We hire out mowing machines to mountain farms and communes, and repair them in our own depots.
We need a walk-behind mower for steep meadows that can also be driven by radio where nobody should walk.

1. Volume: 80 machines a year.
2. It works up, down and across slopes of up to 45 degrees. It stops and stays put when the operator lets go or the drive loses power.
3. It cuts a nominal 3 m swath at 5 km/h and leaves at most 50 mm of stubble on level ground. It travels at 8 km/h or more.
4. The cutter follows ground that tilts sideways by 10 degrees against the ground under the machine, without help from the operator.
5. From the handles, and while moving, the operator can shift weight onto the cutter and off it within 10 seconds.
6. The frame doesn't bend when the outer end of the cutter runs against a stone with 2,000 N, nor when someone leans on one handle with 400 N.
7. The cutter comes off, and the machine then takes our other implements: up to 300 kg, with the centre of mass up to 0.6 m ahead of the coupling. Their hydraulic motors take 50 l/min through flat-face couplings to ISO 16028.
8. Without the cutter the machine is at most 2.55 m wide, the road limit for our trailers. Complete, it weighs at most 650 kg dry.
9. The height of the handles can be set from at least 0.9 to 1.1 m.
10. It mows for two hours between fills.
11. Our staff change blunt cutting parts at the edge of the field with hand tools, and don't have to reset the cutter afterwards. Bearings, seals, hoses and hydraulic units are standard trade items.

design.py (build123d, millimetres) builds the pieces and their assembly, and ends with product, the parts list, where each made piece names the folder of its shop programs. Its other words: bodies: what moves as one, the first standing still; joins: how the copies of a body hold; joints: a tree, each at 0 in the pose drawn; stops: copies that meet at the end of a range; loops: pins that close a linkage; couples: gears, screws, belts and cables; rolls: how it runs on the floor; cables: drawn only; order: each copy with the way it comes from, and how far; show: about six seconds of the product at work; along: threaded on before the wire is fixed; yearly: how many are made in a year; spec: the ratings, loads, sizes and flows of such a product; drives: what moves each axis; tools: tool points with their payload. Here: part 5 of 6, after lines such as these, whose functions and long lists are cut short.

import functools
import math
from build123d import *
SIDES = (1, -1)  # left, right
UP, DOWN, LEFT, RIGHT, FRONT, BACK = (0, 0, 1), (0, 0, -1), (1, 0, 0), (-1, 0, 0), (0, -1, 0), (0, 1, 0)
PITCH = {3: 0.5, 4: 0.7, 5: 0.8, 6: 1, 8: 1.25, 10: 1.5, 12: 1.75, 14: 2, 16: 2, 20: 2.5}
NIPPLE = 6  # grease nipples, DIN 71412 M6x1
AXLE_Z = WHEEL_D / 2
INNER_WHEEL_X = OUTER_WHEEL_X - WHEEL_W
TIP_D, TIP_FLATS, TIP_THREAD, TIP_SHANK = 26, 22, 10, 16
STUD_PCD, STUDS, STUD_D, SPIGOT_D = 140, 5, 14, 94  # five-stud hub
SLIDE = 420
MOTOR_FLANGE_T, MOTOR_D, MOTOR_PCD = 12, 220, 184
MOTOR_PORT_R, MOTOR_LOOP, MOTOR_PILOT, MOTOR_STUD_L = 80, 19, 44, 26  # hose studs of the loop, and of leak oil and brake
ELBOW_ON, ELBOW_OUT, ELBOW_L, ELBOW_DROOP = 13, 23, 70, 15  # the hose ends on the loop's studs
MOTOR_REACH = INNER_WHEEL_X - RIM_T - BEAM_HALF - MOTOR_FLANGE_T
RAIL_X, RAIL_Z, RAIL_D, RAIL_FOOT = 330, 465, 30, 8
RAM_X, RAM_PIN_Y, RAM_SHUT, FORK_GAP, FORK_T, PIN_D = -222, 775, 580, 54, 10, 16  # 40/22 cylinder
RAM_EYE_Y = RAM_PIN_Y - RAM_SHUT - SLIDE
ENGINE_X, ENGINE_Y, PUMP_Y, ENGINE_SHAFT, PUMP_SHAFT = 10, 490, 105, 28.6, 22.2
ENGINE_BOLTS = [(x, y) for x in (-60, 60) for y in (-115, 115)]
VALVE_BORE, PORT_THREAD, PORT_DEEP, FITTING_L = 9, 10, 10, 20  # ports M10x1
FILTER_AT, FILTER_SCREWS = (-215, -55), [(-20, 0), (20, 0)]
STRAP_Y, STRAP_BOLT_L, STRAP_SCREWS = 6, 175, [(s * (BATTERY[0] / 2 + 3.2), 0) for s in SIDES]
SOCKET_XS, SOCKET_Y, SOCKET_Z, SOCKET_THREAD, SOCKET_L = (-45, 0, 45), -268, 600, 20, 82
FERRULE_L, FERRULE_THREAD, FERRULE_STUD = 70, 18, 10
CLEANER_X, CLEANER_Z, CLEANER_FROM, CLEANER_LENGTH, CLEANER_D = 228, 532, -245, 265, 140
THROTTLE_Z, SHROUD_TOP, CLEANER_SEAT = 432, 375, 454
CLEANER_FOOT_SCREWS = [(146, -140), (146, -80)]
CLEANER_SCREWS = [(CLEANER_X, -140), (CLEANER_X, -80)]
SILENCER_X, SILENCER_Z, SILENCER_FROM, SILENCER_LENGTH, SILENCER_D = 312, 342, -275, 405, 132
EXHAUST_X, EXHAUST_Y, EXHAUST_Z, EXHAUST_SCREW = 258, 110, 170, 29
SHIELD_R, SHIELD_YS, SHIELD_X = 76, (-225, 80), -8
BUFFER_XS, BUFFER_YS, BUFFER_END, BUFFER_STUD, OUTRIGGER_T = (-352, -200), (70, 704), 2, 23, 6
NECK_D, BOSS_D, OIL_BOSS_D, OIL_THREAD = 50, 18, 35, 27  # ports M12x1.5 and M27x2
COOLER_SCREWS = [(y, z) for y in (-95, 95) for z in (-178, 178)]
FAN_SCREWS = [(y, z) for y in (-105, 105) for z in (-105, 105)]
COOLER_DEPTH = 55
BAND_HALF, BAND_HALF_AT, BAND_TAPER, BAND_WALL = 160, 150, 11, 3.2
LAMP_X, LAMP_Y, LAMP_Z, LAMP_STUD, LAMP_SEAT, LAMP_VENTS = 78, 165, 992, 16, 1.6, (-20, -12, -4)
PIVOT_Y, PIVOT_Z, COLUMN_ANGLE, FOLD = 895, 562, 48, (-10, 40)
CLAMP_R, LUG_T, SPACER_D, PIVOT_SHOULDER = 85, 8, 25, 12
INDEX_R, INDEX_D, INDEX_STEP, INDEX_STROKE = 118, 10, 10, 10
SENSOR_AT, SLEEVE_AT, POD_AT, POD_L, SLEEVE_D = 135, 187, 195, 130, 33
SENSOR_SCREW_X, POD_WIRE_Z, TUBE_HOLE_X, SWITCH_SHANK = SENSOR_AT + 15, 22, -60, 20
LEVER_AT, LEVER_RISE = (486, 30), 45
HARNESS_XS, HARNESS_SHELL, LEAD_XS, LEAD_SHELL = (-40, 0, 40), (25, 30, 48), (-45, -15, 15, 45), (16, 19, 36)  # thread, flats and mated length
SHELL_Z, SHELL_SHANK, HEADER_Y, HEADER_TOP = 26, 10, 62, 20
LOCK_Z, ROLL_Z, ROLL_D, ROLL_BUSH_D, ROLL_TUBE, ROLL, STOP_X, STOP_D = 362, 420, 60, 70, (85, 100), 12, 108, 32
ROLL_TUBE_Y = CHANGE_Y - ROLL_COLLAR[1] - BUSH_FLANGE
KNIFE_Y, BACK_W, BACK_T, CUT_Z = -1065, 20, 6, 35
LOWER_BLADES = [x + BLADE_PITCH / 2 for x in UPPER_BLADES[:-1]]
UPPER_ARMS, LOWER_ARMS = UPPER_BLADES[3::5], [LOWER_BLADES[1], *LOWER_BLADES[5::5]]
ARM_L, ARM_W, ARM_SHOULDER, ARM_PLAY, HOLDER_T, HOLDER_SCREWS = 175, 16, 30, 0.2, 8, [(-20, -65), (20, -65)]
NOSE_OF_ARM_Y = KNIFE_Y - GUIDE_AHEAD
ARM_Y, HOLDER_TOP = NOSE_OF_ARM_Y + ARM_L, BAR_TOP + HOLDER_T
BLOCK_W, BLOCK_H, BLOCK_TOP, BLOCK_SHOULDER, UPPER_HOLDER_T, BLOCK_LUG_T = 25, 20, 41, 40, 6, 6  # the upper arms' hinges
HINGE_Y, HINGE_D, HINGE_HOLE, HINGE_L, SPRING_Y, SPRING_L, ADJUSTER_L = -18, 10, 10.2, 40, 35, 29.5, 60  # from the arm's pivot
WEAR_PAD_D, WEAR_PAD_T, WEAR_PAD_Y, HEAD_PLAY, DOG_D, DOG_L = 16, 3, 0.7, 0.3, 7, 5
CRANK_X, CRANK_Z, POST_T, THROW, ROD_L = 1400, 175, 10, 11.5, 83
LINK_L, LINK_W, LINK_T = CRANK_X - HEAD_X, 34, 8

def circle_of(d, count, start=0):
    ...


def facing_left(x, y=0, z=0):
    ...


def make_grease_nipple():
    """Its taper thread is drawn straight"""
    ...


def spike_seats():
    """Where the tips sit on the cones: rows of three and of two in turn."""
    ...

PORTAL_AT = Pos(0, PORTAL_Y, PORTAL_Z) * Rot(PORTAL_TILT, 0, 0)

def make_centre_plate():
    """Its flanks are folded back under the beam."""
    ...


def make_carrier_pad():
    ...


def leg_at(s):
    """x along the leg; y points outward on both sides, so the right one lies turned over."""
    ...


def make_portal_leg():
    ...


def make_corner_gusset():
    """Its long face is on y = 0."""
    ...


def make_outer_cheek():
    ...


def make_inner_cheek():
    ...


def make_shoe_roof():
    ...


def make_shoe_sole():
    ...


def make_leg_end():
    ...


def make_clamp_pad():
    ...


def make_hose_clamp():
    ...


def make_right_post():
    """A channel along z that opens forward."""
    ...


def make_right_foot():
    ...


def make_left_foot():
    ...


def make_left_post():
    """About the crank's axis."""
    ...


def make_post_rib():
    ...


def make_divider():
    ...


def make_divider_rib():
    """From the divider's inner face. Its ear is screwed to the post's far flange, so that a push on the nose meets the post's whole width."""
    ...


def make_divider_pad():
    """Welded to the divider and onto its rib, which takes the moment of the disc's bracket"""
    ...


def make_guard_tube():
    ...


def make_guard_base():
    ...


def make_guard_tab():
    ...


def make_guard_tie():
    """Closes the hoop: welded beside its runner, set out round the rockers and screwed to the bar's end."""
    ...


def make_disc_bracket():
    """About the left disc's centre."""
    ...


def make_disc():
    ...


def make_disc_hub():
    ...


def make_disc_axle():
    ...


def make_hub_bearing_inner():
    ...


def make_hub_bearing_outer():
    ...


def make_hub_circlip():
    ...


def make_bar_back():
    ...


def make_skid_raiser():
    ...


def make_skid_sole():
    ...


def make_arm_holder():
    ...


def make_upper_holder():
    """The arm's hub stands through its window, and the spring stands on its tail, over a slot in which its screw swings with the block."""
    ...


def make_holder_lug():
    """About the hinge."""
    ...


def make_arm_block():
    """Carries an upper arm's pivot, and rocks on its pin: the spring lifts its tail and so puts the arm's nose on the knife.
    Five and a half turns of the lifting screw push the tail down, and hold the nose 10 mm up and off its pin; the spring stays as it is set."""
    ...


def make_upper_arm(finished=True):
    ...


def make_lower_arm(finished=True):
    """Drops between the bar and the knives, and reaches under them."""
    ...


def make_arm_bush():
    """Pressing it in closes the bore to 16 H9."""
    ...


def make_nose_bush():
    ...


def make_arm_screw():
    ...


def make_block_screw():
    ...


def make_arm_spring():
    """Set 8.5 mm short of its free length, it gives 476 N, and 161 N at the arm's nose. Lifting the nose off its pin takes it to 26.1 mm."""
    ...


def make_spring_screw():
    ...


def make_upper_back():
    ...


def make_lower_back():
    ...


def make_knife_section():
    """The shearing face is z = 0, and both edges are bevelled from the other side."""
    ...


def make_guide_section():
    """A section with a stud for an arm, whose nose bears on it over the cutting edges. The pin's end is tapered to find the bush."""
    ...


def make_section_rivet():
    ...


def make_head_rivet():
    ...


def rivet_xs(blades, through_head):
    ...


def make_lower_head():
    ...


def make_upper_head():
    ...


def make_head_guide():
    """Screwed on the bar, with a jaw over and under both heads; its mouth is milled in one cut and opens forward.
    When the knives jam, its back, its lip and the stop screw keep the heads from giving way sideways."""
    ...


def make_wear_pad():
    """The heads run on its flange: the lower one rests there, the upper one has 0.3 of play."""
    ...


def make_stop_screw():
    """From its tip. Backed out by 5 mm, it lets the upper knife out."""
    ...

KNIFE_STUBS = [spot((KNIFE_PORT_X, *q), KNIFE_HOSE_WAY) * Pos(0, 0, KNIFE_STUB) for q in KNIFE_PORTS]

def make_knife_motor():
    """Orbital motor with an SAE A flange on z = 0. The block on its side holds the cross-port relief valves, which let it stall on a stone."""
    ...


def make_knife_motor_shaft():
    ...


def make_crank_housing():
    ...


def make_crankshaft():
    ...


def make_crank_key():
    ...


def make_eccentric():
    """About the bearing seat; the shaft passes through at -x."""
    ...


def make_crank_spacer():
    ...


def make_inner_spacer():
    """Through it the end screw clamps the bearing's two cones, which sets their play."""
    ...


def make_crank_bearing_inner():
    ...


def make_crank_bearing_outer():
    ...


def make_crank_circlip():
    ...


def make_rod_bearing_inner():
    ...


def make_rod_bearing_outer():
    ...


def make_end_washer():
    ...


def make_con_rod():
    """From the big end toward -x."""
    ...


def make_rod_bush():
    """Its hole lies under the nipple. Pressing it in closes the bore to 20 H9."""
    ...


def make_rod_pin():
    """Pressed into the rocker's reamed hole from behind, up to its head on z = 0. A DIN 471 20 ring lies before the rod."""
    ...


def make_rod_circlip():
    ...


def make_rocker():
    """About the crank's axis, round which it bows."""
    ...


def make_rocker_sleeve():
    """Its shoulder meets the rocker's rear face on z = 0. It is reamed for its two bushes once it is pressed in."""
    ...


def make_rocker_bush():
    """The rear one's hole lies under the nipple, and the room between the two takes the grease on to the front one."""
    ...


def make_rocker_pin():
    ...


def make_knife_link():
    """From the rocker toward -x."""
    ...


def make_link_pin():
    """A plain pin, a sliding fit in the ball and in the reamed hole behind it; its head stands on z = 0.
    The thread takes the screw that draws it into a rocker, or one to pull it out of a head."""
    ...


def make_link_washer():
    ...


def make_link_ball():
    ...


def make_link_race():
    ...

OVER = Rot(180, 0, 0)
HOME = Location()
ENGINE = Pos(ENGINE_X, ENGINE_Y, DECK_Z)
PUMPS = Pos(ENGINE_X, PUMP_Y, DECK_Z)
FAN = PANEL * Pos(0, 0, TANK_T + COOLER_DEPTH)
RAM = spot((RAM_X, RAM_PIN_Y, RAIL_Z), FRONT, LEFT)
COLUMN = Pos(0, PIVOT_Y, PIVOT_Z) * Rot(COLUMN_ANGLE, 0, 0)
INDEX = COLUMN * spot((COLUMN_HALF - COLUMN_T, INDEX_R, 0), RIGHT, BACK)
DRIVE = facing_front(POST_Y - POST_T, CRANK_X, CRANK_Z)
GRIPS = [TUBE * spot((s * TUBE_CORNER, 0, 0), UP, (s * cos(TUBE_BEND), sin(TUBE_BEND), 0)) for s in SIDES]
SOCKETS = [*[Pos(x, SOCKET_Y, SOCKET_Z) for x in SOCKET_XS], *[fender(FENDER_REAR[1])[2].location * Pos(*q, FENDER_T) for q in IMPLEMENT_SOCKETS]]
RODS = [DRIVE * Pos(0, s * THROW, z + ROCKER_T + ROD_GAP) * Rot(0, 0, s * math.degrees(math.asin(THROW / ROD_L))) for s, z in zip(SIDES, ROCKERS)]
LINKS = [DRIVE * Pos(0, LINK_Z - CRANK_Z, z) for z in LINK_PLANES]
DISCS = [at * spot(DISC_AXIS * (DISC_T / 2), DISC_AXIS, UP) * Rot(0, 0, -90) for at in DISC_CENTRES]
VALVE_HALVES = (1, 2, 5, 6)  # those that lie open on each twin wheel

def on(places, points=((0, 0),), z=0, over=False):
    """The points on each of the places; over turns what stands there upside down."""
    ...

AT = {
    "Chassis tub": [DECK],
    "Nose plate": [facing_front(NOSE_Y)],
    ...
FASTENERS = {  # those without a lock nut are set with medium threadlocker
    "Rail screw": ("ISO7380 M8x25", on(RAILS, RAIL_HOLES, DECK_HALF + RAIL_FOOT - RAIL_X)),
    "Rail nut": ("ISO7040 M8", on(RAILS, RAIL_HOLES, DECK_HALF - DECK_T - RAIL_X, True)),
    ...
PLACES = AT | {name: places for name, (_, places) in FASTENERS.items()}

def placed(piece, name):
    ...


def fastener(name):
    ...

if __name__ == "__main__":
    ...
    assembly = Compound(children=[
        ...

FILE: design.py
        *placed(make_centre_plate(), "Centre plate"),  # Centre plate
        *placed(make_carrier_pad(), "Carrier pad"),  # Carrier pad
        *placed(make_portal_leg(), "Portal leg"),  # Portal leg
        *placed(make_corner_gusset(), "Corner gusset"),  # Corner gusset
        *placed(make_outer_cheek(), "Outer cheek"),  # Outer cheek
        *placed(make_inner_cheek(), "Inner cheek"),  # Inner cheek
        *placed(make_shoe_roof(), "Shoe roof"),  # Shoe roof
        *placed(make_shoe_sole(), "Shoe sole"),  # Shoe sole
        *placed(make_leg_end(), "Leg end"),  # Leg end
        *placed(make_clamp_pad(), "Clamp pad"),  # Clamp pad
        *placed(make_hose_clamp(), "Hose clamp"),  # Hose clamp
        *placed(make_left_post(), "Left post"),  # Left post
        *placed(make_post_rib(), "Post rib"),  # Post rib
        *placed(make_left_foot(), "Left foot"),  # Left foot

        *placed(make_right_post(), "Right post"),  # Right post
        *placed(make_right_foot(), "Right foot"),  # Right foot
        *placed(make_divider(), "Divider"),  # Divider
        *placed(make_divider_rib(), "Divider rib"),  # Divider rib
        *placed(make_divider_pad(), "Divider pad"),  # Divider pad
        *placed(make_guard_base(), "Guard base"),  # Guard base
        *placed(make_guard_tube(), "Guard tube"),  # Guard tube
        *placed(make_guard_tab(), "Guard tab"),  # Guard tab
        *placed(make_guard_tie(), "Guard tie"),  # Guard tie
        *placed(make_disc_bracket(), "Disc bracket"),  # Disc bracket
        *placed(make_disc(), "Disc"),  # Disc
        *placed(make_disc_hub(), "Disc hub"),  # Disc hub
        *placed(make_disc_axle(), "Disc axle"),  # Disc axle
        *placed(make_hub_bearing_inner(), "Hub bearing inner"),  # Hub bearing inner
        *placed(make_hub_bearing_outer(), "Hub bearing outer"),  # Hub bearing outer
        *placed(make_hub_circlip(), "Hub circlip"),  # Hub circlip
        *placed(make_bar_back(), "Bar back"),  # Bar back
        *placed(make_skid_sole(), "Skid sole"),  # Skid sole
        *placed(make_skid_raiser(), "Skid raiser"),  # Skid raiser
        *placed(make_head_guide(), "Head guide"),  # Head guide
        *placed(make_wear_pad(), "Wear pad"),  # Wear pad
        *placed(make_stop_screw(), "Stop screw"),  # Stop screw
        *placed(make_arm_holder(), "Arm holder"),  # Arm holder
        *placed(make_upper_holder(), "Upper holder"),  # Upper holder
        *placed(make_holder_lug(), "Holder lug"),  # Holder lug
        *placed(make_arm_block(), "Arm block"),  # Arm block
        *placed(make_lower_arm(), "Lower arm"),  # Lower arm
        *placed(make_upper_arm(), "Upper arm"),  # Upper arm
        *placed(make_arm_bush(), "Arm bush"),  # Arm bush
        *placed(make_nose_bush(), "Nose bush"),  # Nose bush
        *placed(make_arm_screw(), "Arm screw"),  # Arm screw
        *placed(make_block_screw(), "Block screw"),  # Block screw
        *placed(make_arm_spring(), "Arm spring"),  # Arm spring
        *placed(make_spring_screw(), "Spring screw"),  # Spring screw
        *placed(make_lower_back(), "Lower back"),  # Lower back
        *placed(make_upper_back(), "Upper back"),  # Upper back
        *placed(make_knife_section(), "Knife section"),  # Knife section
        *placed(make_guide_section(), "Guide section"),  # Guide section
        *placed(make_section_rivet(), "Section rivet"),  # Section rivet
        *placed(make_head_rivet(), "Head rivet"),  # Head rivet
        *placed(make_lower_head(), "Lower head"),  # Lower head
        *placed(make_upper_head(), "Upper head"),  # Upper head
        *placed(make_knife_motor(), "Knife motor"),  # Knife motor
        *placed(make_knife_motor_shaft(), "Knife motor shaft"),  # Knife motor shaft
        *placed(make_crank_housing(), "Crank housing"),  # Crank housing
        *placed(make_crankshaft(), "Crankshaft"),  # Crankshaft
        *placed(make_crank_bearing_inner(), "Crank bearing inner"),  # Crank bearing inner
        *placed(make_crank_bearing_outer(), "Crank bearing outer"),  # Crank bearing outer
        *placed(make_inner_spacer(), "Inner spacer"),  # Inner spacer
        *placed(make_crank_circlip(), "Crank circlip"),  # Crank circlip
        *placed(make_crank_spacer(), "Crank spacer"),  # Crank spacer
        *placed(make_crank_key(), "Crank key"),  # Crank key
        *placed(make_eccentric(), "Eccentric"),  # Eccentric
        *placed(make_rod_bearing_inner(), "Rod bearing inner"),  # Rod bearing inner
        *placed(make_rod_bearing_outer(), "Rod bearing outer"),  # Rod bearing outer
        *placed(make_end_washer(), "End washer"),  # End washer
        *placed(make_con_rod(), "Con rod"),  # Con rod
        *placed(make_rod_bush(), "Rod bush"),  # Rod bush
        *placed(make_rod_pin(), "Rod pin"),  # Rod pin
        *placed(make_rod_circlip(), "Rod circlip"),  # Rod circlip
        *placed(make_rocker_pin(), "Rocker pin"),  # Rocker pin
        *placed(make_rocker(), "Rocker"),  # Rocker
        *placed(make_rocker_sleeve(), "Rocker sleeve"),  # Rocker sleeve
        *placed(make_rocker_bush(), "Rocker bush"),  # Rocker bush
        *placed(make_knife_link(), "Knife link"),  # Knife link
        *placed(make_link_ball(), "Link ball"),  # Link ball
        *placed(make_link_race(), "Link race"),  # Link race
        *placed(make_link_pin(), "Link pin"),  # Link pin
        *placed(make_link_washer(), "Link washer"),  # Link washer
        *placed(make_grease_nipple(), "Grease nipple"),  # Grease nipple
        *fastener("Rail screw"),  # Rail screw
        *fastener("Rail nut"),  # Rail nut
        *fastener("Slider washer"),  # Slider washer
        *fastener("Slider screw"),  # Slider screw
        *fastener("Liner screw"),  # Liner screw
        *fastener("Pin clip"),  # Pin clip
        *fastener("Motor bolt"),  # Motor bolt
        *fastener("Rim bolt"),  # Rim bolt
        *fastener("Rim nut"),  # Rim nut
        *fastener("Wheel nut"),  # Wheel nut
        *fastener("Wheel bolt"),  # Wheel bolt
        *fastener("Engine bolt"),  # Engine bolt
        *fastener("Pump washer"),  # Pump washer
        *fastener("Pump bolt"),  # Pump bolt
        *fastener("Jack screw"),  # Jack screw
        *fastener("Jack nut"),  # Jack nut
        *fastener("Valve screw"),  # Valve screw
        *fastener("Belt guard screw"),  # Belt guard screw
        *fastener("Loop clamp screw"),  # Loop clamp screw
        *fastener("Line clip screw"),  # Line clip screw
        *fastener("Deck screw"),  # Deck screw
        *fastener("Cleaner screw"),  # Cleaner screw
        *fastener("Exhaust screw"),  # Exhaust screw
        *fastener("Shield screw"),  # Shield screw
        *fastener("Fuse box screw"),  # Fuse box screw
        *fastener("Master switch screw"),  # Master switch screw
        *fastener("Buffer nut"),  # Buffer nut
        *fastener("Cooler screw"),  # Cooler screw
        *fastener("Fan screw"),  # Fan screw
        *fastener("Fender screw"),  # Fender screw
        *fastener("Stay screw"),  # Stay screw
        *fastener("Stay nut"),  # Stay nut
        *fastener("Cheek screw"),  # Cheek screw
        *fastener("Lamp nut"),  # Lamp nut
        *fastener("Clamp washer"),  # Clamp washer
        *fastener("Pivot washer"),  # Pivot washer
        *fastener("Console standoff"),  # Console standoff
        *fastener("Console screw"),  # Console screw
        *fastener("Display screw"),  # Display screw
        *fastener("Display nut"),  # Display nut
        *fastener("Case screw"),  # Case screw
        *fastener("Case nut"),  # Case nut
        *fastener("Board insert"),  # Board insert
        *fastener("Board screw"),  # Board screw
        *fastener("Receiver screw"),  # Receiver screw
        *fastener("Receiver nut"),  # Receiver nut
        *fastener("Pod insert"),  # Pod insert
        *fastener("Pod screw"),  # Pod screw
        *fastener("Grip screw"),  # Grip screw
        *fastener("Coupler bolt"),  # Coupler bolt
        *fastener("Roll bolt"),  # Roll bolt
        *fastener("Pad bolt"),  # Pad bolt
        *fastener("Centre bolt"),  # Centre bolt
        *fastener("Hose clamp screw"),  # Hose clamp screw
        *fastener("Post bolt"),  # Post bolt
        *fastener("Foot bolt"),  # Foot bolt
        *fastener("Skid bolt"),  # Skid bolt
        *fastener("Holder screw"),  # Holder screw
        *fastener("Head guide screw"),  # Head guide screw
        *fastener("Stop nut"),  # Stop nut
        *fastener("Lifting screw"),  # Lifting screw
        *fastener("Lifting nut"),  # Lifting nut
        *fastener("Arm nut"),  # Arm nut
        *fastener("Block pin"),  # Block pin
        *fastener("Knife motor bolt"),  # Knife motor bolt
        *fastener("End screw"),  # End screw
        *fastener("Link screw"),  # Link screw
        *fastener("Pinch screw"),  # Pinch screw
        *fastener("Guard screw"),  # Guard screw
        *fastener("Tie screw"),  # Tie screw
        *fastener("Divider screw"),  # Divider screw
        *fastener("Divider nut"),  # Divider nut
        *fastener("Rib screw"),  # Rib screw
        *fastener("Rib nut"),  # Rib nut
        *fastener("Bracket screw"),  # Bracket screw
        *fastener("Bracket nut"),  # Bracket nut
        *fastener("Disc screw"),  # Disc screw
        *fastener("Disc washer"),  # Disc washer
        *fastener("Disc bolt"),  # Disc bolt
        *fastener("Disc nut"),  # Disc nut
    ])


# ---------------------------------------------------------------- the product
def every(*names):
    return [f"{name}-{k + 1}" for name in names for k in range(len(PLACES[name]))]


def share(index, parts, *names):
    """The copies that belong to one of several like units."""
    return [copy for name in names for copy in every(name)[index * len(PLACES[name]) // parts:(index + 1) * len(PLACES[name]) // parts]]


def twice(copies):
    return [copy for copy in copies for _ in range(2)]


def place_of(copy):
    name, _, number = copy.rpartition("-")
    return PLACES[name][int(number) - 1]


def point(at, *local):
    return [round(v, 3) for v in (at * Pos(*local)).position] if local else [round(v, 3) for v in at.position]


def way(at, local=UP):
    return [round(v, 6) for v in (at * Pos(local)).position - at.position]


def made(material, finish, *names):
    return {name: {"folder": name.lower().replace(" ", "_"), "material": material, "finish": finish} for name in names}


def bought(unit, finish, material, grams, threads=(), **more):
    return {"bought": unit, "finish": finish, "material": material, "grams": grams, **({"threads": list(threads)} if threads else {}), **more}


def threads(d, places, depth, male=False, pitch=None):
    """Threads that run down from each of the places."""
    return [{"male": male, "d": d, "pitch": pitch or PITCH[d], "from": point(at), "to": point(at, 0, 0, -depth)} for at in places]


def joined(kind, firsts, seconds):
    return [[a, b, kind] for a, b in zip(firsts * len(seconds) if len(firsts) == 1 else firsts, seconds * len(firsts) if len(seconds) == 1 else seconds)]


def put(copies, coming=UP, travel=300):
    return {"put": [copies] if isinstance(copies, str) else copies, "from": list(coming), "travel": travel}


def first(*copies):
    return {"put": list(copies)}


def along_axis(copies, travel=60, sign=1):
    """Each copy goes in along its own z axis; those with one direction share a step."""
    steps = {}
    for copy in copies:
        steps.setdefault(tuple(way(place_of(copy), (0, 0, sign))), []).append(copy)
    return [put(group, coming, travel) for coming, group in steps.items()]


def screwed(*names, travel=60):
    return [step for name in names for step in along_axis(every(name), travel)]


def flat(steps):
    return [s for step in steps for s in (flat(step) if isinstance(step, list) else [step])]


def hinge(name, parent, at, axis, **more):
    return {"name": name, "type": "hinge", "on": parent, "moves": name, "at": list(at), "axis": list(axis), **more}


BLACK, ORANGE, BARE, ZINC = "black paint", "#f0590f paint", "aluminium", "zinc steel"
S235, S355, AL5052, AL6061 = "mild steel S235", "structural steel S355", "aluminium 5052-H32", "aluminium 6061-T6"
ENGINE_UNIT = "petrol motor, V-twin 999 cm3 25.7 kW, vertical shaft, fuel injection, 12 V starter and alternator"
PUMP_UNIT = "triple variable axial-piston pump 18 + 8 + 8 cm3, SAE B with the long keyed shaft 22.2 x 71, 250 bar, 12 V proportional solenoids, with 25 bar charge pump and 1.75 cm3 auxiliary pump on a 140 bar relief"
ENGINE_PULLEY, PUMP_PULLEY = (f"V-belt pulley SPA 3 x 140 with taper clamping bush 2517, bore {bore}" for bore in (ENGINE_SHAFT, PUMP_SHAFT))
WHEEL_MOTOR = "radial-piston wheel motor 440 cm3 250 bar, with spring brake and pulse sensor"
KNIFE_MOTOR = "orbital hydraulic motor 50 cm3, 60 l/min, SAE A, 25 mm shaft, with 175 bar cross-port relief valves"
CYLINDER = "double-acting hydraulic cylinder 40/22 x 420, with pilot check valves"
COOLER_UNIT, FAN_UNIT = "oil cooler 256 x 390 with screen and bypass valve", "reversing axial fan 225 mm with motor 12 V 90 W"
GRIP_UNIT, LEVER_UNIT = "twist grip with two-channel Hall sensor and clock spring, spring-centred", "dead-man lever switch 12 V 10 A, spring return"
INDEX_UNIT = "indexing plunger 10 mm, M20x1.5, with knob and return spring"
LAMP_UNIT, FILLER_UNIT = "LED work lamp 12 V 10 W", "weld-in filler neck 50 with vented bayonet cap"
BUFFER_UNIT, BALL_UNIT = "rubber-metal buffer 30 x 15, two studs M8 x 23", "spherical plain bearing GE12, PTFE-lined, maintenance-free"
ROD_BEARING, CRANK_BEARING, HUB_BEARING = "ball bearing 61912-2RS C3", "sealed double-row taper roller bearing unit 40 x 75 x 50", "ball bearing 6003-2RS"

pieces = {
    **made(S235, BLACK, "Chassis tub", "Hood stay", "Socket bracket", "Hose hanger", "Belt guard", "Guard end", "Battery strap", "Cleaner bracket", "Column", "Column spacer", "Console pan", "Dash plate",
           "Right post", "Divider", "Divider rib"),
    **made(S355, BLACK, "Nose plate", "Tail plate", "Column lug", "Ram lug", "Outrigger", "Jack lug", "Axle beam", "Motor flange", "Carriage plate", "Ram arm", "Adapter foot", "Adapter tube", "Adapter flange", "Adapter pilot",
           "Handlebar tube", "Carrier web", "Roll tube", "Carrier rib", "Carrier plate", "Left post", "Post rib", "Left foot", "Right foot", "Rocker pin", "Disc", "Bar back", "Skid raiser", "Arm holder",
           "Upper holder", "Holder lug", "Divider pad", "Guard tube", "Guard base", "Guard tab", "Guard tie", "Disc bracket"),
    **made(S355, ZINC, "Wheel ring", "Pump plate", "Coupler", "Socket yoke", "Socket frame", "Change plate", "Roll pin", "Stop pin", "Roll washer", "End washer", "Con rod", "Rocker", "Knife link"),
    **made("steel C45", ZINC, "Ram pin", "Lock pin", "Disc hub", "Disc axle", "Arm block", "Head guide"),
    **made("steel C45", "blackened steel", "Eccentric", "Crank spacer", "Inner spacer"),
    **made("steel C45", BLACK, "Lower back", "Upper back"),
    **made("alloy steel 42CrMo4", "blackened steel", "Crankshaft", "Lower head", "Upper head", "Rod pin", "Link pin"),
    "Spike tip": {"folder": "spike_tip", "material": "bolt steel 23MnB4", "finish": ZINC, "threads": threads(TIP_THREAD, [HOME], TIP_SHANK, True)},
    **made("wear steel 450 HB", BLACK, "Skid sole"),
    **made("cast steel", ZINC, "Upper arm"),
    **made("cast steel", "blackened steel", "Lower arm"),
    **made("stainless steel 304", "stainless steel", "Heat shield"),
    **made("steel C45", "blackened steel", "Rocker sleeve"),
    **made(AL5052, BARE, "Rim half", "Tank tray", "Oil tank shell", "Oil tank back", "Tank baffle", "Fuel tank shell", "Fuel tank back", "Cooler panel", "Beam cap", "Centre plate", "Outer cheek", "Inner cheek", "Shoe roof", "Shoe sole"),
    **made(AL5052, ORANGE, "Left fender", "Right fender"),
    **made(AL6061, BARE, "Rail", "Slider", "Valve block", "Tank boss", "Oil boss", "Portal beam", "Carrier pad", "Clamp pad", "Portal leg", "Corner gusset", "Leg end", "Crank housing"),
    **made("ASA", "#35383b plastic", "Hood band"),
    **made("PA12", "black plastic", "Controller case", "Switch pod"),
    **made("ASA", "#f0590f plastic", "Console shell"),
    "Case gasket": bought("self-adhesive sealing cord EPDM 5 x 2, 0.65 m", "black rubber", "rubber EPDM", 8),
    **made("FR4", "green plastic", "Controller board"),
    "Tyre": bought("pneumatic spike tyre 15 inch, 380 wide, 50 cones with M10 inserts", "#2b2b2b rubber", "rubber NR", 14500, threads(TIP_THREAD, spike_seats(), TIP_SHANK + 4)),
    "Tyre valve": bought("inner tube for a 15 inch rim, with TR13 valve", "black rubber", "rubber NR", 20),
    "Wheel motor": bought(WHEEL_MOTOR, BLACK, "cast iron", 19800,
                          threads(16, on(HOME, circle_of(MOTOR_PCD, 4, 45), 0, True), 26) + threads(18, on(HOME, [(MOTOR_PORT_R, s * MOTOR_LOOP) for s in SIDES], -8), MOTOR_STUD_L - 8, True, 1.5)),
    "Motor elbow": bought("crimped 90 degree hose fitting DN10, swivel nut M18x1.5", ZINC, "steel", 110, threads(18, [HOME], ELBOW_ON, False, 1.5)),
    "Loop clamp": bought("twin hose clamp DIN 3015, 18 mm", "black plastic", "PP", 30),
    "Line clip": bought("rubber-lined clip DIN 3016, 20 x 15", ZINC, "steel", 12),
    "Wheel hub": bought(WHEEL_MOTOR, "steel", "steel", 6000, threads(STUD_D, on(HOME, circle_of(STUD_PCD, STUDS), MOTOR_REACH + 36), 30, True)),
    "Slider liner": bought("polymer plain bearing liner 30 x 36 x 70, open, with locating hole", "#d8c860 plastic", "acetal (POM)", 26),
    "Floating liner": bought("polymer plain bearing liner 30 x 36 x 70, open, floating 1 mm each way", "#d8c860 plastic", "acetal (POM)", 22),
    "Ram barrel": bought(CYLINDER, BLACK, "steel", 4000),
    "Ram rod": bought(CYLINDER, "chrome", "steel", 2200),
    "Engine": bought(ENGINE_UNIT, BARE, "aluminium", 52500, threads(10, on(HOME, ENGINE_BOLTS, 0, True), 26) + threads(8, on(facing_left(EXHAUST_X), [(s * EXHAUST_Y + k * EXHAUST_SCREW, EXHAUST_Z) for s in SIDES for k in SIDES]), 20)),
    "Engine shroud": bought(ENGINE_UNIT, "#2a2c2e plastic", "PA6-GF30", 5000, threads(8, on(HOME, CLEANER_FOOT_SCREWS, SHROUD_TOP), 20)),
    "Engine shaft": bought(ENGINE_UNIT, "steel", "steel", 1500),
    "Air cleaner": bought("canister air cleaner with rain cap", "black plastic", "PP", 1600, threads(8, on(HOME, [(0, y - CLEANER_FROM) for _, y in CLEANER_SCREWS], CLEANER_SEAT - CLEANER_Z, True), 16)),
    "Intake hose": bought("intake hose elbow 46 mm with clips", "black rubber", "rubber EPDM", 300),
    "Silencer": bought("silencer with manifold for the V-twin", "stainless steel", "stainless steel 304", 4500,
                       threads(6, on(HOME, [(SILENCER_X + SHIELD_X, y) for y in SHIELD_YS], SILENCER_Z + SHIELD_R) + on(facing_left(SILENCER_X + SHIELD_R), [(y, SILENCER_Z - 20) for y in SHIELD_YS]), 14)),
    "Pump stack": bought(PUMP_UNIT, BLACK, "cast iron", 20500),
    "Pump shaft": bought(PUMP_UNIT, "steel", "steel", 650),
    "Engine pulley": bought(ENGINE_PULLEY, "blackened steel", "cast iron", 2600),
    "Engine bush": bought(ENGINE_PULLEY, "steel", "cast iron", 1450),
    "Pump pulley": bought(PUMP_PULLEY, "blackened steel", "cast iron", 2600),
    "Pump bush": bought(PUMP_PULLEY, "steel", "cast iron", 1550),
    "Belt": bought("banded V-belt 3 x XPA 1200", "black rubber", "rubber CR", 480),
    "Coupling valve": bought("4/3 solenoid valve NG6, 12 V 1.5 A, tandem centre", BLACK, "cast iron", 1300),
    "Brake valve": bought("3/2 solenoid valve NG6, 12 V 1.5 A, spring return", BLACK, "cast iron", 1000),
    "Slide valve": bought("4/3 solenoid valve NG6, 12 V 1.5 A, open centre", BLACK, "cast iron", 1300),
    "Hose fitting": bought("hose stud M10x1 with sealing edge", ZINC, "steel", 22, threads(PORT_THREAD, [HOME], 8, True, 1)),
    "Port plug": bought("screw plug DIN 908 M10x1 with seal", ZINC, "steel", 8, threads(PORT_THREAD, [HOME], 8, True, 1)),
    "Drain plug": bought("screw plug DIN 908 M12x1.5 with seal", ZINC, "steel", 15, threads(12, [HOME], 12, True, 1.5)),
    "Oil elbow": bought("adjustable hose elbow M27x2, for a 19 mm hose", ZINC, "steel", 210, threads(OIL_THREAD, [HOME], 14, True, 2)),
    "Hose ferrule": bought("crimped hose fitting DN12, swivel stud M18x1.5", ZINC, "steel", 150, threads(FERRULE_THREAD, [HOME], FERRULE_STUD, True, 1.5)),
    "Grease nipple": bought("grease nipple DIN 71412 A, M6x1", ZINC, "steel", 2.5, threads(NIPPLE, [HOME], 5, True)),
    "Oil filter": bought("spin-on oil filter 10 um, head with temperature sensor", BLACK, "aluminium", 900, threads(8, on(HOME, FILTER_SCREWS, 0, True), 18)),
    "Battery": bought("lead-acid starter battery 12 V 22 Ah, with pole covers", "black plastic", "ABS", 6500),
    "Strap bolt": bought("socket cap screw M6 x 175", ZINC, "steel", 41, threads(6, [Pos(0, 0, 40 - STRAP_BOLT_L)], 40, True)),
    "Fuse box": bought("sealed fuse and relay box 12 V 40 A", "black plastic", "PA6", 350),
    "Master switch": bought("battery master switch 12 V 200 A", "#c0281e plastic", "PA6", 180),
    "Deck grommet": bought("open grommet 56 x 6", "black rubber", "rubber EPDM", 9),
    "Hose grommet": bought("oval open grommet 122 x 50 x 6", "black rubber", "rubber EPDM", 16),
    "Tail grommet": bought("open grommet 56 x 8", "black rubber", "rubber EPDM", 11),
    "Leg grommet": bought("open grommet 24 x 3", "black rubber", "rubber EPDM", 3),
    "Tube grommet": bought("push-in grommet 10 x 6", "black rubber", "rubber EPDM", 0.5),
    "Tank buffer": bought(BUFFER_UNIT, "black rubber", "rubber NR", 9),
    "Buffer end": bought(BUFFER_UNIT, ZINC, "steel", 19, threads(8, [HOME], BUFFER_STUD, True)),
    "Filler neck": bought(FILLER_UNIT, BARE, AL6061, 60),
    "Filler cap": bought(FILLER_UNIT, BARE, AL6061, 130),
    "Level gauge": bought("oil level gauge 127 mm", "#b8b070 plastic", "PA6", 110),
    "Gauge bolt": bought("banjo bolt M12x1.5 x 30 with seals", ZINC, "steel", 32, threads(12, [Pos(0, 0, -14)], 16, True, 1.5)),
    "Oil cooler": bought(COOLER_UNIT, BLACK, "aluminium", 3600, threads(6, on(HOME, COOLER_SCREWS, 0, True) + on(HOME, FAN_SCREWS, COOLER_DEPTH), 16)),
    "Cooler head": bought(COOLER_UNIT, BARE, "aluminium", 300),
    "Fan shroud": bought(FAN_UNIT, "black plastic", "PA6", 1000),
    "Fan impeller": bought(FAN_UNIT, "black plastic", "PA6", 250),
    "Band nut": bought("knurled press-in flange nut M5", ZINC, "steel", 5, threads(5, [Pos(0, 0, BAND_WALL)], BAND_WALL + 4)),
    "Lamp washer": bought("rubber washer 8.4 x 21 x 2", "black rubber", "rubber EPDM", 1),
    "Work lamp": bought(LAMP_UNIT, BLACK, "aluminium", 260, threads(8, [HOME], LAMP_STUD, True)),
    "Lamp lens": bought(LAMP_UNIT, "white plastic", "PC", 25),
    "Coupling socket": bought("flat-face hydraulic coupling ISO 16028, bulkhead, with plug", ZINC, "steel", 330,
                              threads(SOCKET_THREAD, [HOME], 26, True, 1.5) + threads(FERRULE_THREAD, [Pos(0, 0, SOCKET_L)], FERRULE_STUD + 3, False, 1.5)),
    "Bulkhead nut": bought("bulkhead nut M20x1.5", ZINC, "steel", 20, threads(SOCKET_THREAD, [Pos(0, 0, 8)], 8, False, 1.5)),
    "Pivot screw": bought("shoulder screw ISO 7379 16 x 12 M12", ZINC, "steel", 68, threads(12, [Pos(0, 0, -PIVOT_SHOULDER)], 18, True)),
    "Index nut": bought("long weld nut M20x1.5", BLACK, "steel", 70, threads(SOCKET_THREAD, [Pos(0, 0, 20)], 20, False, 1.5)),
    "Index plunger": bought(INDEX_UNIT, ZINC, "steel", 70, threads(SOCKET_THREAD, [Pos(0, 0, 20)], 19, True, 1.5)),
    "Index pin": bought(INDEX_UNIT, "blackened steel", "steel", 50),
    "Arm screw": bought("shoulder screw ISO 7379 16 x 30 M12", ZINC, "steel", 95, threads(12, [Pos(0, 0, -ARM_SHOULDER)], 18, True)),
    "Block screw": bought("shoulder screw ISO 7379 16 x 40 M12, with locking patch", ZINC, "steel", 110, threads(12, [Pos(0, 0, -BLOCK_SHOULDER)], 18, True)),
    "Spring screw": bought("flange bolt DIN 6921 M8 x 60, with locking patch", ZINC, "steel", 30, threads(8, [Pos(0, 0, 28 - ADJUSTER_L)], 28, True)),
    "Clamp lever": bought("adjustable clamp lever M12 x 28", "black plastic", "zinc", 190, threads(12, [HOME], 28, True)),
    "Display": bought("CAN display 4.3 inch with keys, IP67, 12 V 4 W", "black plastic", "PC", 420),
    "Pull cord switch": bought("pull-cord stop switch 12 V 10 A", "#c0281e plastic", "PA6", 60, threads(SOCKET_THREAD, [HOME], SWITCH_SHANK, True, 1.5)),
    "Stop button": bought("latching emergency stop button 12 V 10 A, IP67", "#c0281e plastic", "PA6", 70, threads(SOCKET_THREAD, [HOME], SWITCH_SHANK, True, 1.5)),
    "Start switch": bought("key switch off, run, start, 12 V 10 A", "black plastic", "PA6", 70, threads(SOCKET_THREAD, [HOME], SWITCH_SHANK, True, 1.5)),
    "Mode switch": bought("selector switch hand or radio, break before make, 12 V 10 A", "black plastic", "PA6", 50, threads(SOCKET_THREAD, [HOME], SWITCH_SHANK, True, 1.5)),
    "Harness socket": bought("sealed keyed panel connector M25x1.5 with its plug and wired tail, IP67", "black plastic", "PA6", 45, threads(HARNESS_SHELL[0], [HOME], SHELL_SHANK, True, 1.5)),
    "Harness nut": bought("lock nut M25x1.5", "black plastic", "PA6", 2, threads(HARNESS_SHELL[0], [Pos(0, 0, 4)], 4, False, 1.5)),
    "Lead socket": bought("sealed keyed panel connector M16x1.5 with its plug and wired tail, IP67", "black plastic", "PA6", 20, threads(LEAD_SHELL[0], [HOME], SHELL_SHANK, True, 1.5)),
    "Gland nut": bought("gland lock nut M16x1.5", "black plastic", "PA6", 1, threads(LEAD_SHELL[0], [Pos(0, 0, 4)], 4, False, 1.5)),
    "Radio receiver": bought("radio control receiver with CAN and stop relay, 12 V 2 W", "black plastic", "PC", 240),
    "Fixed grip": bought("grip sleeve 28 mm", "black plastic", "PA6", 95),
    "Grip sensor": bought(GRIP_UNIT, "black plastic", "zinc", 260, threads(6, [Pos(SENSOR_SCREW_X, 0, 30)], 16)),
    "Twist grip": bought(GRIP_UNIT, "black plastic", "PA6", 95),
    "Grip rubber": bought("rubber grip 33 x 147", "black rubber", "rubber EPDM", 75),
    "Push button": bought("push button 12 mm IP67, 12 V", "#c0281e plastic", "PA6", 6),
    "Thumbwheel": bought("two-channel Hall thumbwheel 26 mm IP67, 5 V", "black plastic", "PA6", 20),
    "Dead man switch": bought(LEVER_UNIT, ZINC, "zinc", 100, threads(6, [Pos(LEVER_AT[0], 0, -23) * OVER], 6.5)),
    "Dead man lever": bought(LEVER_UNIT, "#d8232a plastic", "PA6", 25),
    "Roll bush": bought("flanged bronze bush 60 x 70 x 40", "bronze", "bronze", 410),
    "Arm bush": bought("wrapped bronze flanged bush 16 x 18 x 12, with grease pockets", "bronze", "bronze", 7),
    "Nose bush": bought("PTFE-lined wrapped flanged bush 8 x 10 x 10", "bronze", "bronze", 3),
    "Rod bush": bought("wrapped bronze flanged bush 20 x 23 x 11.5, with grease pockets and hole", "bronze", "bronze", 13),
    "Rocker bush": bought("wrapped bronze flanged bush 30 x 34 x 16, with grease pockets and hole", "bronze", "bronze", 36),
    "Wear pad": bought("oil-impregnated sintered bronze flanged bush 10 x 16 x 8", "bronze", "bronze", 10),
    "Stop screw": bought("set screw ISO 4028 M10 x 25, dog point", "blackened steel", "steel", 11, threads(10, [Pos(0, 0, 25)], 25 - DOG_L, True)),
    "Link washer": bought("washer ISO 7093 6.4 x 18", ZINC, "steel", 3),
    "Rod circlip": bought("circlip DIN 471 20", "blackened steel", "spring steel", 1.3, flexible=True),
    "Hose clamp": bought("twin hose clamp DIN 3015, 24 mm", "black plastic", "PP", 50),
    "Hub bearing inner": bought(HUB_BEARING, "steel", "bearing steel 100Cr6", 14),
    "Hub bearing outer": bought(HUB_BEARING, "steel", "bearing steel 100Cr6", 25),
    "Hub circlip": bought("circlip DIN 472 35", "blackened steel", "spring steel", 3, flexible=True),
    "Crank circlip": bought("circlip DIN 472 75", "blackened steel", "spring steel", 19, flexible=True),
    "Crank bearing inner": bought(CRANK_BEARING, "steel", "bearing steel 100Cr6", 380),
    "Crank bearing outer": bought(CRANK_BEARING, "steel", "bearing steel 100Cr6", 570),
    "Rod bearing inner": bought(ROD_BEARING, "steel", "bearing steel 100Cr6", 75),
    "Rod bearing outer": bought(ROD_BEARING, "steel", "bearing steel 100Cr6", 125),
    "Link ball": bought(BALL_UNIT, "steel", "bearing steel 100Cr6", 8),
    "Link race": bought(BALL_UNIT, "steel", "bearing steel 100Cr6", 8),
    "Crank key": bought("parallel key DIN 6885 8 x 7 x 18", "steel", "steel C45", 7),
    "Arm spring": bought("die spring ISO 10243 20 x 38, medium load, 56 N/mm, 476 N at 29.5", "blue paint", "spring steel", 28),
    "Knife section": bought("hardened knife section, 84 mm pitch", "blackened steel", "tool steel O1", 95),
    "Guide section": bought("hardened guide section with pin 8 mm for a double knife, 84 mm pitch", "blackened steel", "tool steel O1", 112),
    "Section rivet": bought("countersunk rivet DIN 661 5x12", "steel", "steel", 2, set=True),
    "Head rivet": bought("countersunk rivet DIN 661 5x22", "steel", "steel", 3.5, set=True),
    "Knife motor": bought(KNIFE_MOTOR, BLACK, "cast iron", 5800, threads(FERRULE_THREAD, KNIFE_STUBS, FERRULE_STUD + 3, False, 1.5)),
    "Knife motor shaft": bought(KNIFE_MOTOR, "steel", "steel", 600),
    **{name: {"bought": part} for name, (part, _) in FASTENERS.items()},
}

KNIVES = ("lower", "upper")
ARM_XS = {"lower": LOWER_ARMS, "upper": UPPER_ARMS}
ARMS = [(knife, k) for knife in KNIVES for k in range(len(ARM_XS[knife]))]
LOWER_SECTIONS = len(LOWER_BLADES) - len(LOWER_ARMS)
SECTIONS = {"lower": every("Knife section")[:LOWER_SECTIONS] + every("Guide section")[:len(LOWER_ARMS)], "upper": every("Knife section")[LOWER_SECTIONS:] + every("Guide section")[len(LOWER_ARMS):]}
LOWER_RIVETS = len(rivet_xs(LOWER_BLADES, False))
RIVETS = {"lower": every("Section rivet")[:LOWER_RIVETS], "upper": every("Section rivet")[LOWER_RIVETS:]}
NIPPLES = every("Grease nipple")
ROD_NIPPLES, ROCKER_NIPPLES = NIPPLES[-5:-3], NIPPLES[-3:-1]
HANDS = ("left", "right")

bodies = {
    "axle": [*every("Axle beam", "Motor flange", "Carriage plate", "Ram arm", "Slider", "Slider liner", "Floating liner", "Liner screw", "Slider washer", "Slider screw", "Wheel motor", "Motor elbow", "Motor bolt"), "Ram pin-2", "Pin clip-2"],
    "ram": ["Ram barrel-1"],
    "ram rod": ["Ram rod-1"],
    **{f"{hand} wheel": share(k, 2, "Wheel hub", "Rim half", "Tyre", "Tyre valve", "Spike tip", "Adapter foot", "Adapter tube", "Adapter flange", "Adapter pilot", "Rim bolt", "Rim nut", "Wheel nut", "Wheel ring", "Wheel bolt") for k, hand in enumerate(HANDS)},
    "engine": every("Engine shaft", "Engine pulley", "Engine bush"),
    "pumps": every("Pump shaft", "Pump pulley", "Pump bush"),
    "fan": every("Fan impeller"),
    "handlebar": [*every("Column", "Column spacer", "Pivot screw", "Pivot washer", "Index nut", "Index plunger", "Clamp lever", "Clamp washer", "Handlebar tube", "Console pan", "Console shell", "Console standoff", "Console screw", "Dash plate", "Display",
                         "Display screw", "Stop button", "Pull cord switch", "Start switch", "Mode switch", "Controller case", "Case gasket", "Case screw", "Controller board", "Board insert", "Board screw",
                         "Harness socket", "Harness nut", "Lead socket", "Gland nut", "Leg grommet", "Tube grommet", "Radio receiver",
                         "Receiver screw", "Display nut", "Case nut", "Receiver nut", "Fixed grip", "Grip sensor"), "Grip screw-1", *every("Bulkhead nut")[len(SOCKETS):], *share(0, 2, "Grip rubber", "Switch pod", "Push button", "Thumbwheel", "Pod insert", "Pod screw")],
    "grip": [*every("Twist grip", "Dead man switch"), "Grip screw-2", *share(1, 2, "Grip rubber", "Switch pod", "Push button", "Thumbwheel", "Pod insert", "Pod screw")],
    "index": every("Index pin"),
    "dead man": every("Dead man lever"),
    "portal": [*every("Roll tube", "Roll bush", "Carrier web", "Carrier rib", "Carrier plate", "Portal beam", "Beam cap", "Centre plate", "Carrier pad", "Portal leg", "Corner gusset", "Outer cheek", "Inner cheek",
                      "Shoe roof", "Shoe sole", "Leg end", "Clamp pad", "Hose clamp", "Hose clamp screw", "Pad bolt", "Centre bolt", "Left post", "Post rib", "Left foot", "Right post", "Right foot", "Post bolt", "Foot bolt",
                      "Divider", "Divider screw", "Divider nut", "Divider rib", "Divider pad", "Rib screw", "Rib nut", "Bracket nut", "Guard base", "Guard tube", "Guard tab", "Guard tie", "Guard screw", "Tie screw", "Disc bracket", "Bracket screw", "Disc axle", "Hub bearing inner", "Disc washer", "Disc bolt", "Disc nut",
                      "Bar back", "Skid sole", "Skid raiser", "Skid bolt", "Arm holder", "Holder screw", "Arm screw", "Arm nut", "Upper holder", "Holder lug", "Arm block", "Block pin", "Block screw", "Arm spring", "Spring screw",
                      "Lifting screw", "Lifting nut", "Head guide", "Wear pad", "Stop screw", "Stop nut", "Head guide screw", "Knife motor", "Knife motor bolt", "Crank housing",
                      "Crank bearing outer", "Crank circlip", "Rocker pin"), "End washer-2", "End screw-2", NIPPLES[-1], *share(1, 2, "Hose ferrule")],
    "crank": [*every("Knife motor shaft", "Crankshaft", "Crank bearing inner", "Inner spacer", "Crank spacer", "Crank key", "Eccentric", "Rod bearing inner"), "End washer-1", "End screw-1"],
    **{f"{knife} rod": [*share(k, 2, "Con rod", "Rod bush", "Rod bearing outer"), ROD_NIPPLES[k]] for k, knife in enumerate(KNIVES)},
    **{f"{knife} rocker": [*share(k, 2, "Rocker", "Rocker sleeve", "Rocker bush", "Rod pin", "Rod circlip", "Link washer", "Link screw"), ROCKER_NIPPLES[k], *share(2 * k, 4, "Link ball", "Link pin")] for k, knife in enumerate(KNIVES)},
    **{f"{knife} link": share(k, 2, "Knife link", "Link race") for k, knife in enumerate(KNIVES)},
    **{f"{knife} knife": [f"{knife.title()} back-1", f"{knife.title()} head-1", *SECTIONS[knife], *RIVETS[knife], *share(k, 2, "Head rivet", "Pinch screw"), *share(2 * k + 1, 4, "Link ball", "Link pin")] for k, knife in enumerate(KNIVES)},
    **{f"{knife} arm {k + 1}": [f"{knife.title()} arm-{k + 1}", *share(n, len(ARMS), "Arm bush", "Nose bush"), NIPPLES[n]] for n, (knife, k) in enumerate(ARMS)},
    **{f"{hand} disc": share(k, 2, "Disc", "Disc hub", "Hub bearing outer", "Hub circlip", "Disc screw") for k, hand in enumerate(HANDS)},
}
LISTED = {copy for copies in bodies.values() for copy in copies}
bodies["chassis"] = [copy for copy in every(*PLACES) if copy not in LISTED]

joints = [
    {"name": "shift", "type": "slide", "on": "axle", "moves": "chassis", "at": [-RAIL_X, 0, RAIL_Z], "axis": list(FRONT), "range": [0, SLIDE]},
    hinge("ram", "chassis", point(RAM), LEFT),
    {"name": "ram rod", "type": "slide", "on": "ram", "moves": "ram rod", "at": point(RAM, 0, 0, RAM_SHUT - 100), "axis": list(BACK), "range": [0, SLIDE]},
    *[hinge(f"{hand} wheel", "axle", (s * INNER_WHEEL_X, 0, AXLE_Z), LEFT) for hand, s in zip(HANDS, SIDES)],
    hinge("engine", "chassis", point(ENGINE), UP),
    hinge("pumps", "chassis", point(PUMPS), UP),
    hinge("fan", "chassis", point(FAN), LEFT),
    hinge("handlebar", "chassis", point(COLUMN), LEFT, range=list(FOLD), after={"index": INDEX_STROKE}, holds_by=["Index pin-1", "Column lug-1"]),
    {"name": "index", "type": "slide", "on": "handlebar", "moves": "index", "at": point(INDEX), "axis": list(RIGHT), "range": [0, INDEX_STROKE], "holds_by": ["Index plunger-1", "Index pin-1"]},
    hinge("grip", "handlebar", point(GRIPS[1], SLEEVE_AT, 0, 0), way(GRIPS[1], LEFT), range=[-30, 30], holds_by=["Grip sensor-1", "Twist grip-1"]),
    hinge("dead man", "grip", point(AT["Dead man lever"][0]), way(GRIPS[1], FRONT), range=[0, 42], holds_by=["Dead man switch-1", "Dead man lever-1"]),
    # the ground tilts the bar
    hinge("portal", "chassis", (0, ROLL_TUBE_Y, ROLL_Z), BACK, range=[-ROLL, ROLL], holds_by="load"),
    hinge("crank", "portal", point(DRIVE), FRONT, after={"portal": 0}),
    *[joint for k, knife in enumerate(KNIVES) for joint in (
        hinge(f"{knife} rod", "crank", point(RODS[k]), FRONT),
        hinge(f"{knife} rocker", "portal", point(AT["Rocker sleeve"][k]), FRONT),
        {"name": f"{knife} link", "type": "ball", "on": f"{knife} rocker", "moves": f"{knife} link", "at": point(LINKS[k]), "axis": list(RIGHT)})],
    # the upper arms also rock with their blocks, by a few tenths as they follow the knife and by 10 mm when their lifting screws raise them off it
    *[hinge(f"{knife} arm {k + 1}", "portal", (ARM_XS[knife][k], ARM_Y, HOLDER_TOP), UP) for knife, k in ARMS],
    *[hinge(f"{knife} knife", f"{knife} arm {len(ARM_XS[knife])}", (ARM_XS[knife][-1], NOSE_OF_ARM_Y, CUT_Z), UP) for knife in KNIVES],
    *[hinge(f"{hand} disc", "portal", point(at), way(at)) for hand, at in zip(HANDS, DISCS)],
]
loops = [
    {"between": ["ram rod", "axle"], "at": [RAM_X, RAM_EYE_Y, RAIL_Z], "axis": list(LEFT)},
    *[{"between": [f"{knife} rod", f"{knife} rocker"], "at": point(RODS[k], -ROD_L, 0, 0), "axis": list(FRONT)} for k, knife in enumerate(KNIVES)],
    *[{"between": [f"{knife} link", f"{knife} knife"], "type": "ball", "at": point(LINKS[k], -LINK_L, 0, 0), "axis": list(FRONT)} for k, knife in enumerate(KNIVES)],
    *[{"between": [f"{knife} arm {k + 1}", f"{knife} knife"], "at": [ARM_XS[knife][k], NOSE_OF_ARM_Y, CUT_Z], "axis": list(UP)} for knife, k in ARMS if k < len(ARM_XS[knife]) - 1],
]

joins = [  # steel is MAG welded, aluminium TIG welded
    *joined("weld", ["Chassis tub-1"], every("Nose plate", "Tail plate", "Hood stay", "Socket bracket", "Outrigger", "Jack lug", "Hose hanger")),
    *joined("weld", every("Chassis tub", "Belt guard"), every("Guard end")),
    *joined("weld", ["Tail plate-1"], every("Column lug", "Ram lug")),
    *joined("weld", ["Axle beam-1"], every("Motor flange", "Carriage plate", "Ram arm")),
    *joined("weld", every("Adapter tube", "Adapter tube", "Adapter pilot"), every("Adapter foot", "Adapter flange", "Adapter flange")),
    *joined("weld", ["Tank tray-1"], every("Oil tank shell", "Oil tank back", "Fuel tank shell", "Fuel tank back", "Cooler panel")),
    *joined("weld", every("Oil tank shell", "Fuel tank shell") * 2, every("Oil tank back", "Fuel tank back", "Cooler panel", "Cooler panel")),
    *joined("weld", every("Tank boss", "Filler neck"), ["Oil tank shell-1"] * 2 + ["Fuel tank back-1", "Tank tray-1", "Oil tank back-1", "Fuel tank back-1"]),
    *joined("weld", ["Oil tank shell-1"], every("Oil boss", "Tank baffle")),
    *joined("weld", ["Column-1"], every("Column spacer", "Index nut", "Handlebar tube", "Console pan", "Dash plate")),
    *joined("weld", ["Socket frame-1"], every("Socket yoke", "Change plate")),
    *joined("weld", ["Change plate-1"], every("Roll pin", "Stop pin")),
    *joined("weld", ["Carrier web-1"], every("Roll tube", "Carrier rib")),
    *joined("weld", every("Carrier rib") * 2, ["Roll tube-1"] * 2 + ["Carrier plate-1"] * 2),
    *joined("weld", ["Portal beam-1"], every("Beam cap", "Centre plate", "Carrier pad", "Clamp pad", "Portal leg", "Corner gusset")),
    *joined("weld", every("Portal leg") * 3, every("Corner gusset", "Outer cheek", "Inner cheek")),
    *joined("weld", every("Outer cheek") * 3 + every("Inner cheek") * 3, every("Shoe roof", "Shoe sole", "Leg end") * 2),
    *joined("weld", ["Left post-1"], every("Post rib", "Left foot", "Rocker pin")),
    *joined("weld", every("Post rib", "Right post"), every("Left foot", "Right foot")),
    *joined("weld", ["Guard tube-1"], every("Guard base", "Guard tab", "Guard tie")),
    *joined("weld", every("Skid sole"), every("Skid raiser")),
    *joined("weld", every("Divider", "Divider", "Divider rib"), every("Divider rib", "Divider pad", "Divider pad")),
    *joined("weld", twice(every("Upper holder")), every("Holder lug")),
    *joined("press", [f"Rim half-{k + 1}" for k in VALVE_HALVES], every("Tyre valve")),
    *joined("press", every("Slider"), every("Floating liner", "Slider liner")),
    *joined("press", ["Roll tube-1"], every("Roll bush")),
    *joined("press", twice(every("Lower arm", "Upper arm")), every("Arm bush")),
    *joined("press", every("Lower arm", "Upper arm", "Arm block"), every("Nose bush", "Block pin")),
    *joined("press", ["Head guide-1"], every("Wear pad")),
    *joined("press", every("Rocker"), every("Rod pin")),
    *joined("clamp", every("Lower head", "Upper head"), every("Link pin")[1::2]),
    ["Handlebar tube-1", "Tube grommet-1", "press"],
    *joined("press", every("Con rod") * 2 + every("Eccentric", "Rocker"), every("Rod bush", "Rod bearing outer", "Rod bearing inner", "Rocker sleeve")),
    *joined("press", twice(every("Rocker sleeve")), every("Rocker bush")),
    *joined("press", ["Crankshaft-1"], every("Crank bearing inner")),
    *joined("press", ["Crank housing-1"], every("Crank bearing outer")),
    *[join for k in range(2) for join in joined("press", [f"Knife link-{k + 1}"], share(k, 2, "Link race")) + joined("press", [f"Disc hub-{k + 1}"], share(k, 2, "Hub bearing outer"))
      + joined("press", [f"Switch pod-{k + 1}"], share(k, 2, "Pod insert")) + joined("glue", [f"Switch pod-{k + 1}"], share(k, 2, "Push button", "Thumbwheel"))],  # potted in
    *joined("press", ["Hood band-1"], every("Band nut")),
    *joined("press", ["Controller case-1"], every("Board insert")),
    *joined("press", ["Console pan-1"], every("Console standoff")),
    *joined("press", every("Grip rubber"), every("Fixed grip", "Twist grip")),
    ["Handlebar tube-1", "Fixed grip-1", "glue"],
    *joined("clamp", every("Intake hose"), every("Air cleaner", "Engine shroud")),
    *joined("clamp", every("Engine bush", "Pump bush"), every("Engine shaft", "Pump shaft")),
    ["Controller case-1", "Case gasket-1", "glue"],  # self-adhesive
]


def each(copies, coming=UP, travel=300):
    """One after another."""
    return [put(copy, coming, travel) for copy in copies]


def unit(copies, travel=60, sign=1):
    """The parts of a bought unit go in together, along the first one's z axis."""
    return put(copies, way(place_of(copies[0]), (0, 0, sign)), travel)


def clipped(pin, clip):
    return [*along_axis([pin], 90), put(clip, way(place_of(clip), RIGHT), 30)]


def sub_unit(name, steps, coming=UP, travel=300):
    """Built aside, then put on."""
    return [{"group": name, "steps": flat(steps)}, put(f"@{name}", coming, travel)]


def wheel_steps(k, outward):
    drilled, valve = f"Rim half-{VALVE_HALVES[k] + 1}", f"Tyre valve-{k + 1}"
    return sub_unit(f"wheel {k + 1}", [first(f"Tyre-{k + 1}"), along_axis(share(k, 4, "Spike tip"), 25),
                                       sub_unit(f"rim {k + 1}", [first(drilled), along_axis([valve], 60)], way(place_of(drilled)), 200),
                                       along_axis([half for half in share(k, 4, "Rim half") if half != drilled], 200),
                                       *[along_axis(share(k, 4, name), 200) for name in ("Rim bolt", "Rim nut")]], outward, 420)


def side_steps(k, outward):
    foot, tube, flange_plate, pilot = share(k, 2, "Adapter foot", "Adapter tube", "Adapter flange", "Adapter pilot")
    return [*wheel_steps(2 * k, outward), *sub_unit(f"adapter {k + 1}", [first(foot), each([tube, flange_plate, pilot], outward, 30)], outward, 220),
            put(share(k, 2, "Wheel nut"), outward, 400), *wheel_steps(2 * k + 1, outward), put(f"Wheel ring-{k + 1}", outward, 200), put(share(k, 2, "Wheel bolt"), outward, 60)]


def grip_steps(k, sleeve):
    outward, pod = way(GRIPS[k], LEFT), f"Switch pod-{k + 1}"
    return [put(sleeve, outward, 400),
            *sub_unit(f"pod {k + 1}", [first(pod), along_axis(share(k, 2, "Push button", "Thumbwheel", "Pod insert"), 30)], outward, 330),
            *along_axis(share(k, 2, "Pod screw"), 30), put(f"Grip rubber-{k + 1}", outward, 200)]


def arm_steps(knife):
    return [sub_unit(f"{knife} guide {k + 1}", [first(f"{knife.title()} arm-{k + 1}"), along_axis(share(n, len(ARMS), "Arm bush", "Nose bush"), 20, -1), along_axis([NIPPLES[n]], 15)], UP, 80)
            for n, (which, k) in enumerate(ARMS) if which == knife]


def holder_steps(k):
    n = k + 1
    return sub_unit(f"holder {n}", [first(f"Upper holder-{n}"), put(share(k, len(UPPER_ARMS), "Holder lug"), DOWN, 30), put(f"Arm block-{n}", DOWN, 30), put(f"Block pin-{n}", LEFT, 50),
                                    sub_unit(f"lifter {n}", [first(f"Lifting screw-{n}"), put(f"Lifting nut-{n}", DOWN, 30)], UP, 30)], UP, 60)


def skid_steps(k):
    return sub_unit(f"skid {k + 1}", [first(f"Skid sole-{k + 1}"), put(f"Skid raiser-{k + 1}", UP, 30)], DOWN, 100)


def knife_steps(k, face, path):
    """Each knife goes in from the front, and the lower one then drops into its arms."""
    knife, away = KNIVES[k], [-v for v in face]
    steps = [first(f"{knife.title()} back-1"), put(SECTIONS[knife], face, 20), put(RIVETS[knife], face, 20), put(f"{knife.title()} head-1", away, 40), put(share(k, 2, "Head rivet"), face, 30),
             put(f"Pinch screw-{k + 1}", UP, 40)]
    return [{"group": f"{knife} blade", "steps": steps}, {"put": [f"@{knife} blade"], "path": path}]


def rocker_steps(k, side):
    """A rocker goes on with its link, which lies on that side of it. The link's other pin goes into the knife's head and is pinched there."""
    n, other = k + 1, [-v for v in side]
    link = sub_unit(f"link {n}", [first(f"Knife link-{n}"), *[put([f"Link race-{j}", f"Link ball-{j}"], FRONT, 20) for j in (2 * n - 1, 2 * n)]], side, 30)
    return [*sub_unit(f"rocker {n}", [first(f"Rocker-{n}"), put([f"Rocker sleeve-{n}", f"Rod pin-{n}"], BACK, 60), along_axis(share(k, 2, "Rocker bush"), 20, -1), along_axis([ROCKER_NIPPLES[k]], 15), link,
                                      put(f"Link pin-{2 * n - 1}", side, 30), each([f"Link washer-{n}", f"Link screw-{n}"], other, 20)], FRONT, 130),
            put(f"Link pin-{2 * n}", FRONT, 30)]


def rod_steps(k):
    n = k + 1
    return [put(every("Inner spacer", "Crank spacer")[k], FRONT, 120), *along_axis([f"Crank key-{n}"], 10),
            *sub_unit(f"rod {n}", [first(f"Con rod-{n}"), put(f"Rod bush-{n}", BACK, 30), along_axis([ROD_NIPPLES[k]], 15),
                                   put([f"Rod bearing outer-{n}", f"Rod bearing inner-{n}"], FRONT, 30), put(f"Eccentric-{n}", BACK, 40)], FRONT, 120),
            put(f"Rod circlip-{n}", FRONT, 20)]


def disc_steps(k):
    n, out, inward = k + 1, way(DISCS[k]), way(DISCS[k], DOWN)
    bearings = [put([f"Hub bearing outer-{j}", f"Hub bearing inner-{j}"], inward, 40) for j in (2 * n, 2 * n - 1)]
    return sub_unit(f"separator {n}", [first(f"Disc hub-{n}"), bearings, put(f"Hub circlip-{n}", inward, 20), each([f"Disc axle-{n}", f"Disc bracket-{n}"], out, 50), each([f"Disc washer-{n}", f"Disc bolt-{n}"], inward, 70),
                                       put(f"Disc nut-{n}", out, 20), put(f"Disc-{n}", inward, 20), put(share(k, 2, "Disc screw"), inward, 30)], (RIGHT, LEFT)[k], 120)


def leg_steps(k):
    n, along, across = k + 1, way(leg_at(SIDES[k]), LEFT), way(leg_at(SIDES[k]), BACK)
    return [put(f"Portal leg-{n}", along, 30), put(f"Corner gusset-{n}", (RIGHT, LEFT)[k], 30), put(f"Shoe roof-{n}", UP, 30), put(f"Shoe sole-{n}", DOWN, 30),
            put(f"Outer cheek-{n}", across, 30), put(f"Inner cheek-{n}", [-v for v in across], 30), put(f"Leg end-{n}", FRONT, 30)]


COLUMN_FACE, COLUMN_REAR, PORTAL_REAR = way(COLUMN), way(COLUMN, DOWN), way(PORTAL_AT, BACK)
tank_steps = [
    first("Tank tray-1"), put("Oil tank shell-1", UP, 30), put("Tank baffle-1", BACK, 100), each(every("Oil tank back", "Fuel tank shell", "Fuel tank back"), UP, 430), put("Cooler panel-1", RIGHT, 90),
    screwed("Tank boss", "Oil boss", "Drain plug", travel=20),
    [put(share(k, 2, "Filler neck", "Filler cap"), UP, 30) for k in range(2)], put("Level gauge-1", FRONT, 30), screwed("Gauge bolt"),
    put(every("Oil cooler", "Cooler head"), LEFT, 200), screwed("Cooler screw"), put(every("Fan shroud", "Fan impeller"), LEFT, 150), screwed("Fan screw", "Oil elbow")]
controller_steps = [
    first("Controller case-1"), screwed("Board insert", "Harness socket", "Lead socket", "Harness nut", "Gland nut", travel=15), screwed("Controller board", "Board screw", "Case gasket", travel=50)]
handlebar_steps = [
    first("Column-1"), put(every("Column spacer"), COLUMN_REAR, 70), put("Handlebar tube-1", COLUMN_REAR, 50), put("Console pan-1", COLUMN_FACE, 60), screwed("Dash plate", "Index nut"),
    screwed("Radio receiver", "Receiver screw", "Receiver nut", "Console standoff", "Console shell", "Console screw", "Display", "Display screw", "Display nut", "Stop button", "Pull cord switch", "Start switch", "Mode switch"),
    along_axis(every("Bulkhead nut")[len(SOCKETS):], 18), screwed("Leg grommet", travel=10), along_axis(every("Tube grommet"), 10, -1),
    sub_unit("controller", controller_steps, COLUMN_REAR, 90), screwed("Case screw", "Case nut"),
    grip_steps(0, "Fixed grip-1"), grip_steps(1, every("Grip sensor", "Twist grip")), put(every("Dead man switch", "Dead man lever"), way(GRIPS[1], LEFT), 160), screwed("Grip screw", travel=20)]
axle_steps = [
    first("Axle beam-1"), screwed("Motor flange", "Carriage plate"), put(every("Ram arm"), (0, -1, 1), 60),
    [unit(share(k, 2, "Wheel motor", "Wheel hub")) for k in range(2)], screwed("Motor bolt", travel=30)]
portal_steps = [
    first("Portal beam-1"), screwed("Beam cap", "Centre plate"), put("Carrier pad-1", PORTAL_REAR, 30), leg_steps(0), leg_steps(1), screwed("Clamp pad", "Hose clamp", "Hose clamp screw")]
carrier_steps = [
    first("Carrier web-1"), each(every("Roll tube", "Carrier rib"), FRONT, 120), put("Carrier plate-1", FRONT, 60), along_axis(every("Roll bush"), 40, -1), along_axis(NIPPLES[-1:], 15),
    sub_unit("socket", [first("Change plate-1"), put(every("Roll pin", "Stop pin"), FRONT, 30), each(every("Socket frame", "Socket yoke"), BACK, 30)], BACK, 130),
    screwed("Roll washer", "Roll bolt", travel=100)]
crank_steps = [
    first("Crank housing-1"),
    sub_unit("crankshaft", [first("Crankshaft-1"), unit(every("Crank bearing inner", "Crank bearing outer"), 170)], FRONT, 90),
    put("Crank circlip-1", FRONT, 120)]
